**Product:** a rigid, cordless power adapter. It plugs into an IEC C13 outlet and offers a North American 5-15R socket.

**Who and why**
- Rack technicians find only C13 outlets on a power strip or UPS, and hold a device with a 5-15P plug.
- They want to fit or swap it by hand, with no tools and the rack running.

**Ratings and use**
- 10 A, 125 V AC; dry indoor racks, 0 to 50 °C.
- Line stays line, and neutral stays neutral.
- Earth makes first and breaks last at both ends.
- At least 3 mm creepage between conductors.
- Flame-retardant insulation round live parts.
- With no plug in, a 12 mm test finger reaches nothing live.
- A three-pin plug held upside down makes no contact.

**Fits (fixed)**
- Socket, NEMA WD 6: slots 12.7 mm apart, neutral 8.7 × 2.3, line 7.0 × 2.3; 5.3 mm D-shaped earth hole 11.9 mm below.
- Its plugs: blades 1.40 to 1.65 mm thick; earth prong 4.67 to 4.83 mm across, up to 21.4 mm long, 3.2 mm longer than the blades.
- Plug end, IEC 60320 C14: recess 24.25 × 16.3 mm, 17 deep, two keyed corners, wall about 2 mm. Pins 2 × 4 mm, 14 apart, 12 long; earth pin 4 mm off their line and 3 mm longer.

**Loads**
- A plug comes out at 13 to 67 N.
- Each pin takes a 60 N push along its length.

**Size and mass**
- At most 55 long, 35 wide and 42 mm high, as space behind a rack is short.
- At most 50 g, as it hangs from the outlet.

**Business**
- 100,000 a year; factory cost at most US$1.50.
- We are a plastics moulder and metal stamper. Our dies blank and bend but don't coin, and hand labour per piece must stay low.

The designer's answer:

## What the two standards leave open

Both faces are fixed, so the work lies between them: three conductors, the springs that grip the plug, and insulation round both. Depths below run from the socket face, and heights from the middle of the slots.

- **Grip.** Two blades rub on four leaves. Holding 13 N at friction 0.2 needs 13 / (4 × 0.2) = 16 N a leaf.
- **Length.** The earth prong reaches 21.4 mm, the pins need a joint and a support behind that, and the recess takes 17 mm. The limit is 55 mm.
- **Hands.** The standards run opposite ways. With the socket's earth hole down, line and neutral run straight through only if the C14 earth pin is up.

## Getting three poles through

| Question | Option | What it does at the limits | Verdict |
|---|---|---|---|
| Which way up is the C14? | Earth down | Line and neutral cross: another 1 mm strip and 3 mm of spacing, so about 54 mm long, with two kinds of blade contact | Lost |
| | Earth up | Only earth changes height by more than 1 mm, between the other two | Chosen |
| What joins contact to pin? | Short wires | Six joints each, 300,000 more a year than direct welds | Lost on cost |
| | A tail on the stamped contact | Three welds, no wire | Chosen |
| What encloses it? | Two screwed shells | A seam round live parts, and at least 200,000 screws a year with two each | Lost on cost and labour |
| | Plastic moulded straight over the contacts | Melt fills the space in which the leaves move | Fails |
| | A hollow core, then a moulded body | Two more mouldings, but free springs and no outer seam | Chosen |

The blade contacts are 6.5 mm wide at the back, which leaves 12.7 − 6.5 = 6.2 mm between them. A 3.6 mm earth riser passes there with a 1 mm partition on each side.

The length adds up to 50 mm: the earth contact's back wall begins at 21.8, its tail ends at 28, the recess floor is at 33, and 17 mm of recess follows.

## Springs that grip but don't yield

Each blade contact is a U of 1.0 mm half-hard brass. Its throat is 0.8 mm. I estimate a leaf's rate at 57 N/mm, base flex included, still to be tested.

- Thin blade: 57 × (1.40 − 0.8) / 2 = 17 N.
- Thick blade: 57 × (1.65 − 0.8) / 2 = 24 N.
- Stress in the 6.4 mm wide base: 24.2 × 12.8 × 6 / (6.4 × 1²) = 290 MPa, against a yield of about 360.

With the same throat, strip of 0.8 mm would have 0.8³ = 0.51 of the stiffness and press a thin blade with about 9 N, too little.

The weld sits on a tail behind the U, so the spring has no hole. The tail's neck is 2.6 × 1.0 mm and carries 10 / 2.6 = 3.8 A/mm². Each power pin lies 0.65 mm off the middle of its tail, because the pins are 14 mm apart and the slots 12.7. One symmetric contact therefore serves both poles.

The earth contact is 0.8 mm strip with a 4.0 mm throat at a depth of 8.5 mm, against 9.3 for the blades. With the longer prong, earth leads by 3.2 + 0.8 = 4.0 mm. Its riser has a section of 3.6 × 0.8 = 2.9 mm².

## A core meant to survive the body's melt

The housing and the pin carrier form a hollow core, whose front windows the mould's face slide shuts. Spigots 6.3 mm long on the carrier press into the housing's pockets, 0.06 mm tight at the root. They close the seam to the melt and lengthen the creepage path between poles.

The pockets have rounded corners, and the earth pocket is nearly round, because the melt presses from outside. The core is meant for 20 MPa, so the body needs a plasticised PVC that fills below that. Its walls aren't yet shown to bear this: their stress and deflection at moulding heat have to be worked out.

The carrier's pad is also the floor of the C14 recess. It lies on the mould's slide and keeps melt away from the pin slots.

## Faces that guide and refuse

Lead-ins 0.8 mm deep guide the plug. The front is a guard plate 32 mm wide, from 16 mm above the slots' middle to 19.6 mm below it. An upside-down earth prong reaches 11.9 + 2.4 = 14.3 mm, so it strikes the plate before the shorter blades enter.

A plug shifted 12.7 mm sideways could put one blade in a slot and make the other, bare one live through the device. With 0.45 mm of play in the slot, its earth prong reaches 12.7 + 2.4 + 0.45 = 15.6 mm sideways. A front as narrow as the grip, 13 mm to each side, would leave 2.6 mm of the prong uncovered, and nothing above or below the grip's sides to stop it. The plate reaches 15.7 mm there, above and below, so it stops the prong either way up. The blades are then still 3.2 + 7 = 10.2 mm from the contacts.

There is no latch: friction in the outlet holds the adapter, and a straight pull frees it.

## Pieces at 100,000 a year

| Piece | Material | Process | What that asks of the shape |
|---|---|---|---|
| Body | PVC V0 | Insert moulding; two halves, two end slides | 1° side draft, parting line along the sides, slots left by two props |
| Contact housing | PBT-GF30 V0 | Two-part injection mould | Pockets open to the rear, 0.5° draft |
| Pin carrier | PBT-GF30 V0 | Two-part injection mould | Spigots and slots along one pull |
| Blade contact (2) | Brass C260, 1.0 mm | Progressive die | Inside bend radius 0.8 mm, leaves along the grain |
| Earth contact | Brass C260, 0.8 mm | Progressive die | Inside bend radius 0.85 mm |
| Power pin (2), earth pin | Brass C260, 2 mm, nickel plated | Blanked, tumbled | Edge taper cut in the die; face edges rounded in the barrel, as we can't coin |

The glass-filled PBT keeps the contacts in place when the rack is warm, while the softer PVC makes the grip and the shroud. Nothing is bought in as a finished part.

## From loose brass to a sealed block

1. Weld each pin on its contact's tail, then size the throat to a gauge.
2. Press the three poles into the carrier from the socket side.
3. Press the housing over the contacts onto the spigots.
4. Set the core in the mould and form the body round it.
5. Trim the gate; gauge both faces; test polarity, earth continuity and insulation.

## Check against the brief

| Target | Verdict |
|---|---|
| 10 A, 125 V; 0 to 50 °C | To be tested for heating; the blade contact's neck carries 3.8 A/mm² |
| Line and neutral kept | Met by the earth-up layout; tested on every piece |
| Both standard faces | Met at nominal size; the recess opens by 0.3 mm to its rim through draft. Gauge after shrinkage |
| Earth first and last | Met: 4.0 mm at the socket's throats, 3.0 mm at the pins |
| Creepage 3 mm | Met: the shortest path is 5.0 mm, between earth and power pins across the recess floor |
| Flame-retardant insulation | Met by choice of grade: core and body are both V0 |
| Test finger | Met: slots are 2.3 mm wide, and the blade contacts start 7 mm in |
| Upside-down plug | Met: the guard plate stops the earth prong of an upside-down plug, and of one shifted 12.7 mm sideways either way up, with the blades 10.2 mm short of the contacts |
| Plug comes out at 13 to 67 N | To be tested; the blades alone give an estimated 4 × 0.2 × 17.1 = 13.7 N to 4 × 0.5 × 24.2 = 48 N |
| 60 N push on a pin | To be tested, once the contacts' bearing on the housing and the bending of their tails are worked out |
| 55 × 35 × 42 mm | Met: 50 × 32 × 36.9 mm |
| 50 g | Met by estimate: 42 g |
| Swap by hand | Met: no latch, screw or tool |
| US$1.50 | Not costed; direct welds, no wires or screws, and a shared blade contact serve it. Material, machine time and hand labour per piece have to be added up before release |

**Weak spots still open**
- The low end of the grip has little margin with thin, slippery blades; the throat's tolerance and the brass's relaxation must still be reckoned in.
- The corners of the tail's neck may yield locally.
- A power pin's push ends on the contact's shoulders, which overlap the housing's step by only about 0.6 mm at most. If that bears too little, the overlap must grow.
- A stiff PVC could crush the core, so the first shots should be sectioned.
- With no latch, a loose outlet can release the adapter before the adapter releases the plug. We need to ask the buyer how hard the outlets hold.
- A two-pin plug has no earth prong for the plate to stop. Shifted 12.7 mm sideways, it can still put one blade in a slot and make the other, bare one live. That blade stands 12.7 + 6.35 = 19 mm from the middle, and the width limit allows a plate of only 17.5 mm to each side. We need to ask the buyer either to allow a plate over 38 mm wide or to rule out two-pin plugs.

design.py (build123d, millimetres) builds the pieces and their assembly, and ends with product, the parts list, where each made piece names the folder of its shop programs. Its other words: bodies: what moves as one, the first standing still; joins: how the copies of a body hold; flexible: thin and springy; order: each copy with the way it comes from, and how far; show: about six seconds of the product at work; stands: false if it is held, hung or bolted down; mounted: what a wall, door or bench holds; limbs: a latch, tab or flap that bends as part of its piece; yearly: how many are made in a year; spec: the ratings, loads, sizes and flows of such a product; tools: tool points with their payload.

FILE: design.py
"""Moulded adapter: IEC 60320 C14 plug to NEMA 5-15R socket, 10 A, 125 V."""
from functools import cache
from math import atan2, cos, degrees, radians, sin, tan

from build123d import *

# The socket face lies at y = 0, and the middle of its slots at z = 0 until the assembly is lifted onto the floor.

# NEMA WD 6 5-15R face
slot_pitch, slot_w, neutral_h, line_h = 12.7, 2.3, 8.7, 7.0
earth_z, earth_hole = -11.9, 5.3
blade_t, earth_prong_d = 1.65, 4.83  # the largest of a 5-15P plug
mouth_w, mouth_h, line_mouth_h, lead_in, line_step = 4.1, 10, 9.2, 0.8, 0.3
mark_d, mark_z, mark_depth = 2.2, -17.1, 0.25

# IEC 60320 C14 face, earth up so that line and neutral don't cross
c14_z, recess_w, recess_h, recess_depth, recess_key = 1, 24.25, 16.3, 17, 4.5
pin_t, pin_w, pin_pitch, earth_offset, pin_out, earth_lead = 2, 4, 14, 4, 12, 3
shroud_wall, rim_chamfer = 2, 0.4

# Body. A section is: half width, underside of the wings, top corner, crown, upper and lower corner radius, cove's end angle, lobe radius
front_section = (13, -6.8, 7, 8.4, 1, 0.9, 78, 5.9)
rear_section = (15, -9.8, 10.6, 12.3, 1.5, 3.6, 88, 7.8)
lobe_z, lobe_flank = -13.1, 10
guard_w, guard_top, guard_foot, guard_r = 32, 16, -19.6, 3
guard_ts = (4.8, 4.4)  # thickness at the parting line, and at the top and foot
head_l, land_y, floor_y = 4, 29, 33
face_r, heel_r = 0.6, 1
flute_ys, flute_r, flute_depth = (9, 14, 19, 24), 1.5, 0.4
prop_l, prop_w, prop_x, prop_y = 8, 2, 9.4, 12  # slots under the wings, left by the pins that prop the core in the mould
draft, side_draft = 0.5, 1

# Contact housing and pin carrier: the hollow core, whose walls bear 20 MPa of melt
core_front, core_rear = (11.7, 6.2, -6.4, 4.7), (13.7, 8.4, -7.8, 6.65)  # half width, top, underside, lobe radius
core_corner_r, core_r, root_r = 2.2, 0.8, 0.3
face_wall, window_wall, window_land, earth_window = 2, 1.5, 0.15, 5.2
housing_end, seam_land, carrier_t = 29, 1.5, 2
pocket_mouth, pocket_z = (6.85, 10.9, 1.5), 0.35  # a room is: width, height, corner radius
leaf_room_ws, leaf_room_h, leaf_room_r = (6, 5.2), 8.9, 2.2  # at the shoulders and at the window
earth_pocket, earth_seat, earth_pocket_z, earth_seat_y = (8.7, 8.7, 3.9), (7, 7.2, 1.7), -11.8, 6
coring_w, coring_h, riser_way, riser_way_top, riser_way_r = 2.4, 9, 3.85, 6, 0.6
spigot_bore, spigot_bore_z, spigot_wall, spigot_taper = (3.7, 7.8), -0.2, 1.6, 1.2
pad_w, pad_h, pad_r, pad_z = 21.5, 12.4, 3, 0.2
fit, press = 0.2, 0.06  # play and interference, over both sides

# Contacts, of half-hard brass. A strip is: thickness, inside bend radius
blade_strip, earth_strip = (1, 0.8), (0.8, 0.85)
# A U is: width of the base between the leaves' middle lines, throat, its depth, length and angle of the lips
blade_u = (6, 0.8, 9.3, 2.2, 20)
earth_u = (7, 4, 8.5, 2, 19)  # presses a prong of 4.67 with 5 N a leaf
leaf_w, root_w, shoulder_y, notch_r = 5.3, 6.4, 15, 0.3
base_y, tail_end, tail_w, neck_w = 22.6, 28, 3.4, 2.6
floor_z, riser_w, collar_ys = -14.55, 3.6, (3.7, 6)
floor_w, floor_ys = 4.6, (7.2, 20)
earth_leaf_w, lip_chamfer = 3.8, 1.2

# Pins
tip_l, tip_taper = 1.5, 0.5  # lead-in of the edges, cut in the die
tip_r = 0.4  # lead-in of the faces: rounded in the barrel, as the die does not coin
butt_chamfer = 0.6  # clears the bend of the contact's tail

pocket_y, length = face_wall + window_wall, floor_y + recess_depth
power_z, earth_pin_z = c14_z - earth_offset / 2, c14_z + earth_offset / 2
slope = tan(radians(draft))
leaf_z, earth_leaf_z = power_z - pin_w / 2 + blade_strip[1] + notch_r, floor_z + earth_strip[1] + notch_r  # their lower edges
power_tip_y, earth_tip_y = floor_y + pin_out, floor_y + pin_out + earth_lead
slot_xs = (-slot_pitch / 2, slot_pitch / 2)
blade_slots = tuple(zip(slot_xs, (neutral_h, line_h)))
pin_places = ((-pin_pitch / 2, power_z), (pin_pitch / 2, power_z), (0, earth_pin_z))


def across(y):
    """The plane across the adapter at depth y; its normal points to the socket face."""
    return Plane.XZ.offset(-y)


def section_at(y):
    """The grip swells from the head to the shroud; its sides and its lobe run straight from land_y on."""
    ends = [land_y, *[floor_y] * (len(rear_section) - 2), land_y]
    return [a + (b - a) * min(1, (y - head_l) / (end - head_l)) for a, b, end in zip(front_section, rear_section, ends)]


def body_outline(half, under, corner, crown, upper_r, lower_r, cove_end, lobe_r):
    """Arched top, sides drafted from the parting line, two coves and the earth lobe."""
    lean, flank = tan(radians(side_draft)), radians(lobe_flank)
    top, wing = (half - lean * (corner - c14_z), corner), (half - lean * (c14_z - under), under)
    lobe = (lobe_r * cos(flank), lobe_z - lobe_r * sin(flank))
    with BuildSketch() as outline:
        with BuildLine():
            Spline(lobe, wing, tangents=[(sin(flank), cos(flank)), (sin(radians(cove_end)), cos(radians(cove_end)))], tangent_scalars=(1.2, 1.2))
            Polyline(wing, (half, c14_z), top)
            mirror(about=Plane.YZ)
            ThreePointArc(top, (0, crown), (-top[0], corner))
            ThreePointArc(lobe, (0, lobe_z - lobe_r), (-lobe[0], lobe[1]))
        make_face()
        for z, radius in ((corner, upper_r), (under, lower_r)):
            fillet(outline.vertices().filter_by_position(Axis.Y, z - 0.01, z + 0.01), radius)
    return outline.sketch


def guard_outline():
    """The plate across the front, its sides drafted from the parting line."""
    half, lean = guard_w / 2, tan(radians(side_draft))
    top, foot = half - lean * (guard_top - c14_z), half - lean * (c14_z - guard_foot)
    with BuildSketch() as outline:
        Polygon((-half, c14_z), (-foot, guard_foot), (foot, guard_foot), (half, c14_z), (top, guard_top), (-top, guard_top), align=None)
        fillet([v for v in outline.vertices() if abs(v.Y - c14_z) > 1], guard_r)
    return outline.sketch


def earth_opening(size):
    with BuildSketch() as opening:
        with Locations((0, earth_z)):
            Circle(size / 2)
            Rectangle(size, size / 2, align=(Align.CENTER, Align.MAX))
    return opening.sketch


def c14_outline(grow):
    """The C14 recess with its two keyed corners, larger by grow all round."""
    w, h = recess_w / 2 + grow, recess_h / 2 + grow
    with BuildSketch() as outline:
        with Locations((0, c14_z)):
            Rectangle(2 * w, 2 * h)
        chamfer(outline.vertices().group_by(Axis.Y)[-1], recess_key + grow * (2 - 2 ** 0.5))
        fillet(outline.vertices(), 1 + grow)
    return outline.sketch


def core_outline(half, top, under, lobe):
    """Housing and carrier: a block for line and neutral, and a stem that follows the earth lobe."""
    flank = radians(lobe_flank)
    foot = (lobe * cos(flank), lobe_z - lobe * sin(flank))
    with BuildSketch() as outline:
        with BuildLine():
            Polyline(foot, (foot[0] + (under - foot[1]) * tan(flank), under), (half, under), (half, top))
            mirror(about=Plane.YZ)
            Line((half, top), (-half, top))
            ThreePointArc(foot, (0, lobe_z - lobe), (-foot[0], foot[1]))
        make_face()
        fillet([v for v in outline.vertices() if v.Y > lobe_z], core_corner_r)
    return outline.sketch


def leaf_line(t, bend_r, base_w, throat, throat_y, lip_l, lip_angle):
    """Corner of the base, throat and tip on the middle line of a U's right leaf."""
    corner, flare = (base_w / 2, base_y - t / 2), radians(lip_angle)
    lean = atan2((base_w - throat - t) / 2, corner[1] - throat_y)
    rounding = (bend_r + t / 2) * (cos((flare - lean) / 2) / cos((flare + lean) / 2) - 1)  # what the bend takes off the throat's corner
    x = (throat + t) / 2 - rounding
    return [corner, (x, throat_y), (x + lip_l * sin(flare), throat_y - lip_l * cos(flare))]


def u_line(stock, u):
    leaf = leaf_line(*stock, *u)
    return [(-x, y) for x, y in leaf[::-1]] + leaf


def tail_line():
    """(y, z) along a blade contact's tail: down from the base, and back under the pin."""
    half = blade_strip[0] / 2
    y, z = base_y - half, power_z - pin_w / 2 - half
    return [(y, leaf_z), (y, z), (tail_end, z)]


def riser_line():
    """(y, z) along the earth contact: floor, back wall and riser, and the tail under the pin."""
    half = earth_strip[0] / 2
    y, low, high = base_y - half, floor_z - half, earth_pin_z - pin_w / 2 - half
    return [(collar_ys[0], low), (y, low), (y, high), (tail_end, high)]


def collar_line():
    """(x, z) round the U that lines the earth hole."""
    t, bend_r = earth_strip
    x, z = riser_w / 2 + bend_r + t / 2, floor_z - t / 2
    return [(-x, earth_z), (-x, z), (x, z), (x, earth_z)]


def strip(points, t, bend_r):
    """The section of a contact strip that is bent along these points."""
    with BuildSketch() as section:
        with BuildLine():
            FilletPolyline(points, radius=bend_r + t / 2)
        trace(line_width=t)
    return section.sketch


@cache
def make_blade_contact():
    """A U that presses once a blade spreads it. Its tail takes the weld, away from what flexes; its shoulders stop it in the housing."""
    t, bend_r = blade_strip
    with BuildPart() as contact:
        with BuildSketch(Plane.XY.offset(leaf_z)):
            add(strip(u_line(blade_strip, blade_u), *blade_strip))
        extrude(amount=root_w, dir=(0, 0, 1))
        with BuildSketch(Plane.YZ), Locations((shoulder_y, leaf_z + leaf_w)):
            RectangleRounded(shoulder_y, root_w, t / 2, align=(Align.MAX, Align.MIN))
        extrude(amount=root_w, both=True, mode=Mode.SUBTRACT)
        chamfer(contact.edges().filter_by(Plane.XY).group_by(Axis.Y)[0], lip_chamfer)
        with BuildSketch(Plane.YZ):
            add(strip(tail_line(), *blade_strip))
        extrude(amount=tail_w / 2, both=True)
        with BuildSketch(across(base_y + bend_r + notch_r)), Locations((neck_w / 2, leaf_z)):  # the tail's neck
            RectangleRounded(tail_w, tail_w, notch_r, align=(Align.MIN, Align.MAX))
            mirror(about=Plane.YZ)
        extrude(amount=tail_w, mode=Mode.SUBTRACT)
    return contact.part


@cache
def make_earth_contact():
    """Two leaves spring from the back wall; the floor carries a collar that guides the prong and centres the contact."""
    with BuildPart() as contact:
        with BuildSketch(Plane.XY.offset(earth_leaf_z)):
            add(strip(u_line(earth_strip, earth_u), *earth_strip))
        extrude(amount=earth_leaf_w, dir=(0, 0, 1))
        chamfer(contact.edges().filter_by(Plane.XY).group_by(Axis.Y)[0], lip_chamfer)
        with BuildSketch(Plane.YZ):
            add(strip(riser_line(), *earth_strip))
        extrude(amount=riser_w / 2, both=True)
        fillet(contact.edges().filter_by(Axis.Y).filter_by_position(Axis.Z, earth_leaf_z - 0.1, earth_leaf_z + earth_leaf_w + 0.1), notch_r)
        with BuildSketch(Plane.XY.offset(floor_z)), Locations((0, floor_ys[0])):
            Rectangle(floor_w, floor_ys[1] - floor_ys[0], align=(Align.CENTER, Align.MIN))
        extrude(amount=-earth_strip[0])
        with BuildSketch(across(collar_ys[1])):
            add(strip(collar_line(), *earth_strip))
        extrude(amount=collar_ys[1] - collar_ys[0], dir=(0, -1, 0))
    return contact.part


def pin_outline(tip_y):
    """(y, z) round a pin, which is the same either way up."""
    half = pin_w / 2
    edge = [(base_y, half - butt_chamfer), (base_y + butt_chamfer, half), (tip_y - tip_l, half), (tip_y, half - tip_taper)]
    return [(y, -z) for y, z in edge] + edge[::-1]


def pin(tip_y):
    with BuildPart() as part:
        with BuildSketch(Plane.YZ):
            Polygon(*pin_outline(tip_y), align=None)
        extrude(amount=pin_t / 2, both=True)
        fillet(part.edges().filter_by(Axis.Z).group_by(Axis.Y)[-1], tip_r)
    return part.part


@cache
def make_power_pin():
    return pin(power_tip_y)


@cache
def make_earth_pin():
    return pin(earth_tip_y)


def room(size, grow=0):
    """Width, height and corner radius of a room in the core, larger by grow over both sides."""
    w, h, r = size
    return w + grow, h + grow, r + grow / 2


def pocket_mouths(grow=0):
    """The three rooms where they leave the housing: earth with the way for its riser, neutral and line."""
    with BuildSketch() as mouths:
        with Locations((0, earth_pocket_z)):
            RectangleRounded(*room(earth_pocket, grow))
        with Locations((0, (earth_pocket_z + riser_way_top) / 2)):
            RectangleRounded(*room((riser_way, riser_way_top - earth_pocket_z, riser_way_r), grow))
        fillet([v for v in mouths.vertices() if earth_pocket_z + 1 < v.Y < 0], riser_way_r)
        with Locations(*[(x, pocket_z) for x in slot_xs]):
            RectangleRounded(*room(pocket_mouth, grow))
    return mouths.sketch


@cache
def housing_block():
    with BuildPart() as block:
        for y, sizes in ((face_wall, core_front), (housing_end - seam_land, core_rear), (housing_end, core_rear)):
            with BuildSketch(across(y)):
                add(core_outline(*sizes))
        loft(ruled=True)
        fillet(block.faces().sort_by(Axis.Y)[0].edges(), core_r)
    return block.part


@cache
def make_contact_housing():
    riser_y, step_y = base_y - earth_strip[0] - fit / 2, shoulder_y - fit / 2
    with BuildPart() as housing:
        add(housing_block())
        with BuildSketch(across(housing_end)):
            add(pocket_mouths())
        extrude(amount=housing_end - riser_y, taper=draft, mode=Mode.SUBTRACT)
        with BuildSketch(across(housing_end)), Locations(*[(x, pocket_z) for x in slot_xs]):  # down to the step that stops the contacts' shoulders
            RectangleRounded(*pocket_mouth)
        extrude(amount=housing_end - step_y, taper=draft, mode=Mode.SUBTRACT)
        for x in slot_xs:  # the leaves' rooms are arched, and close in so that the walls stop the lips of a leaf that is prised
            for y, w in zip((step_y, pocket_y), leaf_room_ws):
                with BuildSketch(across(y)), Locations((x, 0)):
                    RectangleRounded(w, leaf_room_h + 2 * slope * (y - pocket_y), leaf_room_r)
            loft(mode=Mode.SUBTRACT)
        with BuildSketch(across(riser_y)):  # coring between line and neutral
            SlotOverall(coring_h, coring_w, rotation=90)
        extrude(amount=riser_y - pocket_y, taper=draft, mode=Mode.SUBTRACT)
        sections = ((housing_end, earth_pocket, 0), (earth_seat_y, earth_pocket, -2 * slope * (housing_end - earth_seat_y)), (pocket_y, earth_seat, 0))
        for y, size, grow in sections:  # the earth pocket is nearly round, and ends in a seat for the contact's collar
            with BuildSketch(across(y)), Locations((0, earth_pocket_z)):
                RectangleRounded(*room(size, grow))
        loft(ruled=True, mode=Mode.SUBTRACT)
        with BuildSketch(across(pocket_y)):  # windows, in which the mould shuts off
            for x, h in blade_slots:
                with Locations((x, 0)):
                    Rectangle(slot_w - 2 * window_land, h - window_land)
            add(earth_opening(earth_window))
        extrude(amount=window_wall, mode=Mode.SUBTRACT)
    return housing.part


@cache
def carrier_plate():
    """Its pad is the floor of the C14 recess: it seats the core on the mould, and keeps the melt from the pins' slots."""
    with BuildPart() as plate:
        with BuildSketch(across(housing_end)):
            add(core_outline(*core_rear))
        extrude(amount=-carrier_t, taper=side_draft)
        fillet(plate.faces().sort_by(Axis.Y)[-1].edges(), core_r)
        with BuildSketch(across(housing_end + carrier_t)), Locations((0, pad_z)):
            RectangleRounded(pad_w, pad_h, pad_r)
        extrude(amount=housing_end + carrier_t - floor_y, taper=side_draft)
    return plate.part


@cache
def make_pin_carrier():
    tip_y, stop_y = base_y + fit / 2, tail_end + fit / 4
    with BuildPart() as carrier:
        add(carrier_plate())
        with BuildSketch(across(housing_end)):  # spigots: tight at the root, they seal the rooms, prop their walls and lengthen the creepage
            add(pocket_mouths(press))
        extrude(amount=housing_end - tip_y, taper=spigot_taper)
        chamfer(carrier.edges().group_by(Axis.Y)[0], fit)
        with BuildSketch(across(stop_y)):  # room for the welds; its floor stops the contacts' tails
            with Locations(*[(x, spigot_bore_z) for x in slot_xs]):
                RectangleRounded(*spigot_bore, root_r)
            with Locations((0, earth_pocket_z)):
                RectangleRounded(*room(earth_pocket, -2 * spigot_wall))
            with Locations((0, earth_pin_z - pin_w / 2 - sum(earth_strip))):
                Rectangle(riser_way + 2 * fit, 2 * pin_w, align=(Align.CENTER, Align.MIN))
        extrude(amount=stop_y - tip_y, taper=-draft, mode=Mode.SUBTRACT)
        with BuildSketch(across(floor_y)), Locations(*pin_places):
            Rectangle(pin_t - press, pin_w - press)
        extrude(amount=floor_y - stop_y, mode=Mode.SUBTRACT)
    return carrier.part


@cache
def body_blank(shrinkage=0):
    """The outside of the body, with the openings of both faces. In the mould the shroud is larger all round by its shrinkage."""
    with BuildPart() as grip:
        for y in (head_l, land_y, floor_y):
            with BuildSketch(across(y)):
                add(body_outline(*section_at(y)))
        loft(ruled=True)
        fillet(grip.faces().sort_by(Axis.Y)[-1].edges(), heel_r)
        for y in flute_ys:
            half, _, corner, crown, *_ = section_at(y)
            arch_r = (half ** 2 + (crown - corner) ** 2) / (2 * (crown - corner))
            with Locations(across(y) * Pos(0, crown - arch_r) * Rot(Z=-90)):
                Torus(arch_r + flute_r - flute_depth, flute_r, mode=Mode.SUBTRACT)
    with BuildPart() as body:
        with BuildSketch(across(0)):  # guard plate: stops the earth prong of a plug that is upside down or shifted sideways
            add(guard_outline())
        extrude(amount=-2 * head_l)
        with BuildSketch(Plane.YZ):  # its back, drafted from the parting line
            Polygon((guard_ts[0], c14_z), (guard_ts[1], guard_foot), (2 * head_l, guard_foot),
                    (2 * head_l, guard_top), (guard_ts[1], guard_top), align=None)
        extrude(amount=guard_w, both=True, mode=Mode.SUBTRACT)
        fillet(body.faces().sort_by(Axis.Y)[0].edges(), face_r)
        add(grip.part)
        with BuildSketch(across(floor_y - heel_r)):  # C14 shroud
            add(c14_outline(shroud_wall + slope * (2 * recess_depth + heel_r) + shrinkage))
        extrude(amount=-recess_depth - heel_r, taper=draft)
        with BuildSketch(across(length)):
            add(c14_outline(slope * recess_depth + shrinkage))
        extrude(amount=recess_depth, taper=draft, mode=Mode.SUBTRACT)
        fillet(body.faces(Select.LAST).filter_by(Axis.Y).sort_by(Axis.Y)[0].edges(), root_r)
        chamfer(body.faces().sort_by(Axis.Y)[-1].edges(), rim_chamfer)

        for (x, h), step, mouth in zip(blade_slots, (0, line_step), (mouth_h, line_mouth_h)):  # NEMA 5-15R openings
            for y, size in ((step, (mouth_w, mouth)), (step + lead_in, (slot_w, h))):
                with BuildSketch(across(y)), Locations((x, 0)):
                    Rectangle(*size)
            loft(mode=Mode.SUBTRACT)
            with BuildSketch(across(face_wall)), Locations((x, 0)):
                Rectangle(slot_w, h)
            extrude(amount=face_wall, mode=Mode.SUBTRACT)
        with BuildSketch(across(line_step)), Locations((slot_pitch / 2, 0)):
            Rectangle(mouth_w, mouth_h)
        extrude(amount=line_step, mode=Mode.SUBTRACT)
        with BuildSketch(across(0)):
            add(earth_opening(earth_hole + 2 * lead_in))
        extrude(amount=-lead_in, taper=45, mode=Mode.SUBTRACT)
        with BuildSketch(across(face_wall)):
            add(earth_opening(earth_hole))
        extrude(amount=face_wall, mode=Mode.SUBTRACT)
        with BuildSketch(across(0)), Locations((0, mark_z)):  # round field of the earth mark
            Circle(mark_d / 2)
        extrude(amount=-mark_depth, taper=30, mode=Mode.SUBTRACT)
        with BuildSketch(Plane.XY.offset(core_front[2] + 1)), Locations((-prop_x, prop_y), (prop_x, prop_y)):
            SlotOverall(prop_l, prop_w, rotation=90)
        extrude(amount=lobe_z, taper=-side_draft, mode=Mode.SUBTRACT)
    return body.part


@cache
def make_body():
    with BuildPart() as body:
        add(body_blank())
        add([housing_block(), carrier_plate()], mode=Mode.SUBTRACT)
    return body.part


up = Pos(0, 0, rear_section[-1] - lobe_z)

if __name__ == "__main__":
    assembly = Compound(children=[
        up * make_body(),  # Body-1
        up * make_contact_housing(),  # Contact housing-1
        up * make_pin_carrier(),  # Pin carrier-1
        *[up * Pos(x, 0, 0) * make_blade_contact() for x in slot_xs],  # Blade contact
        up * make_earth_contact(),  # Earth contact-1
        *[up * Pos(x, 0, z) * make_power_pin() for x, z in pin_places[:2]],  # Power pin
        up * Pos(0, 0, earth_pin_z) * make_earth_pin(),  # Earth pin-1
    ])

poles = ["neutral", "line", "earth"]
pins = ["Power pin-1", "Power pin-2", "Earth pin-1"]
contacts = ["Blade contact-1", "Blade contact-2", "Earth contact-1"]


def leaves(pole, copy, x, stock, u, front, z, width, largest):
    """The two leaves of a U, which the largest plug spreads."""
    base_w, throat, throat_y, *_ = u
    root_y = base_y - sum(stock) - notch_r
    return [{"name": f"{pole} {name} leaf", "of": copy,
             "box": [[min(0, side * base_w), front, z - 0.1], [max(0, side * base_w), root_y, z + width + 0.1]],
             "at": (up * Pos(x + side * (base_w - stock[0] / 2) / 2, root_y, z + width / 2)).position, "axis": [0, 0, side],
             "range": [0, round(degrees((largest - throat) / 2 / (root_y - throat_y)), 1)]}
            for name, side in (("left", -1), ("right", 1))]


earth_leaves = leaves(poles[2], contacts[2], 0, earth_strip, earth_u, collar_ys[1] + 0.1, earth_leaf_z, earth_leaf_w, earth_prong_d)
blade_leaves = [limb for pole, copy, x in zip(poles, contacts, slot_xs)
                for limb in leaves(pole, copy, x, blade_strip, blade_u, 0, leaf_z, root_w, blade_t)]

product = {
    "name": "C14 to NEMA 5-15R power adapter",
    "yearly": 100000,
    "pieces": {
        "Body": {"folder": "body", "material": "PVC V0", "finish": "#28282b plastic"},
        "Contact housing": {"folder": "contact_housing", "material": "PBT-GF30 V0", "finish": "grey plastic"},
        "Pin carrier": {"folder": "pin_carrier", "material": "PBT-GF30 V0", "finish": "black plastic"},
        "Blade contact": {"folder": "blade_contact", "material": "brass C260", "finish": "brass"},
        "Earth contact": {"folder": "earth_contact", "material": "brass C260", "finish": "brass", "flexible": True},
        "Power pin": {"folder": "power_pin", "material": "brass C260", "finish": "nickel"},
        "Earth pin": {"folder": "earth_pin", "material": "brass C260", "finish": "nickel"},
    },
    "bodies": {"adapter": ["Body-1"]},
    "joins": [*[[p, c, "weld"] for p, c in zip(pins, contacts)],  # resistance welds
              *[[inner, "Pin carrier-1", "press"] for inner in [*pins, "Contact housing-1"]],
              *[["Body-1", inner, "overmould"] for inner in ["Contact housing-1", "Pin carrier-1"]]],
    "order": [
        # Each pin is welded on its contact's tail in the open; the throat is then sized to its gauge
        *[{"group": pole, "steps": [{"put": [c]}, {"put": [p], "from": [0, 0, 1], "travel": 15}]} for pole, p, c in zip(poles, pins, contacts)],
        {"group": "core", "steps": [
            {"put": ["Pin carrier-1"]},
            *[{"put": [f"@{pole}"], "from": [0, -1, 0], "travel": 30} for pole in poles],
            {"put": ["Contact housing-1"], "from": [0, -1, 0], "travel": 30}]},
        {"put": ["@core"]},
        {"put": ["Body-1"], "from": [0, -1, 0], "travel": 55},  # it has no way in: it is moulded round the core
    ],
    "limbs": earth_leaves + blade_leaves,
    "show": [
        {"move": {limb["name"]: limb["range"][end] for limb in limbs}, "seconds": 1.5}
        for limbs, end in ((earth_leaves, 1), (blade_leaves, 1), (blade_leaves, 0), (earth_leaves, 0))],
    "stands": False,
    "mounted": ["Body-1"],  # it hangs by its shroud and pins in a C13 outlet
    "spec": {
        "mates": [["Body-1", "C14"], ["Body-1", "NEMA 5-15R"]],
        "swap": {"pull": [0, -1, 0], "grip": "Body-1", "tools": False},  # no latch: the outlet's contacts hold it by friction
        "volts": 125, "ip": 20, "grams": 42,
        "watts": 1250,  # passed on to the load, while the adapter itself loses about 0.5 W
        "loads": [{"on": "Body-1", "newtons": 67, "way": [0, -1, 0]}, *[{"on": copy, "newtons": 60, "way": [0, -1, 0]} for copy in pins]],
        "amps": {copy: 10 for copy in pins[:2] + contacts[:2]},
        "live": {copy: 125 for copy in pins[:2] + contacts[:2]},  # only while the outlet fills the shroud
    },
}
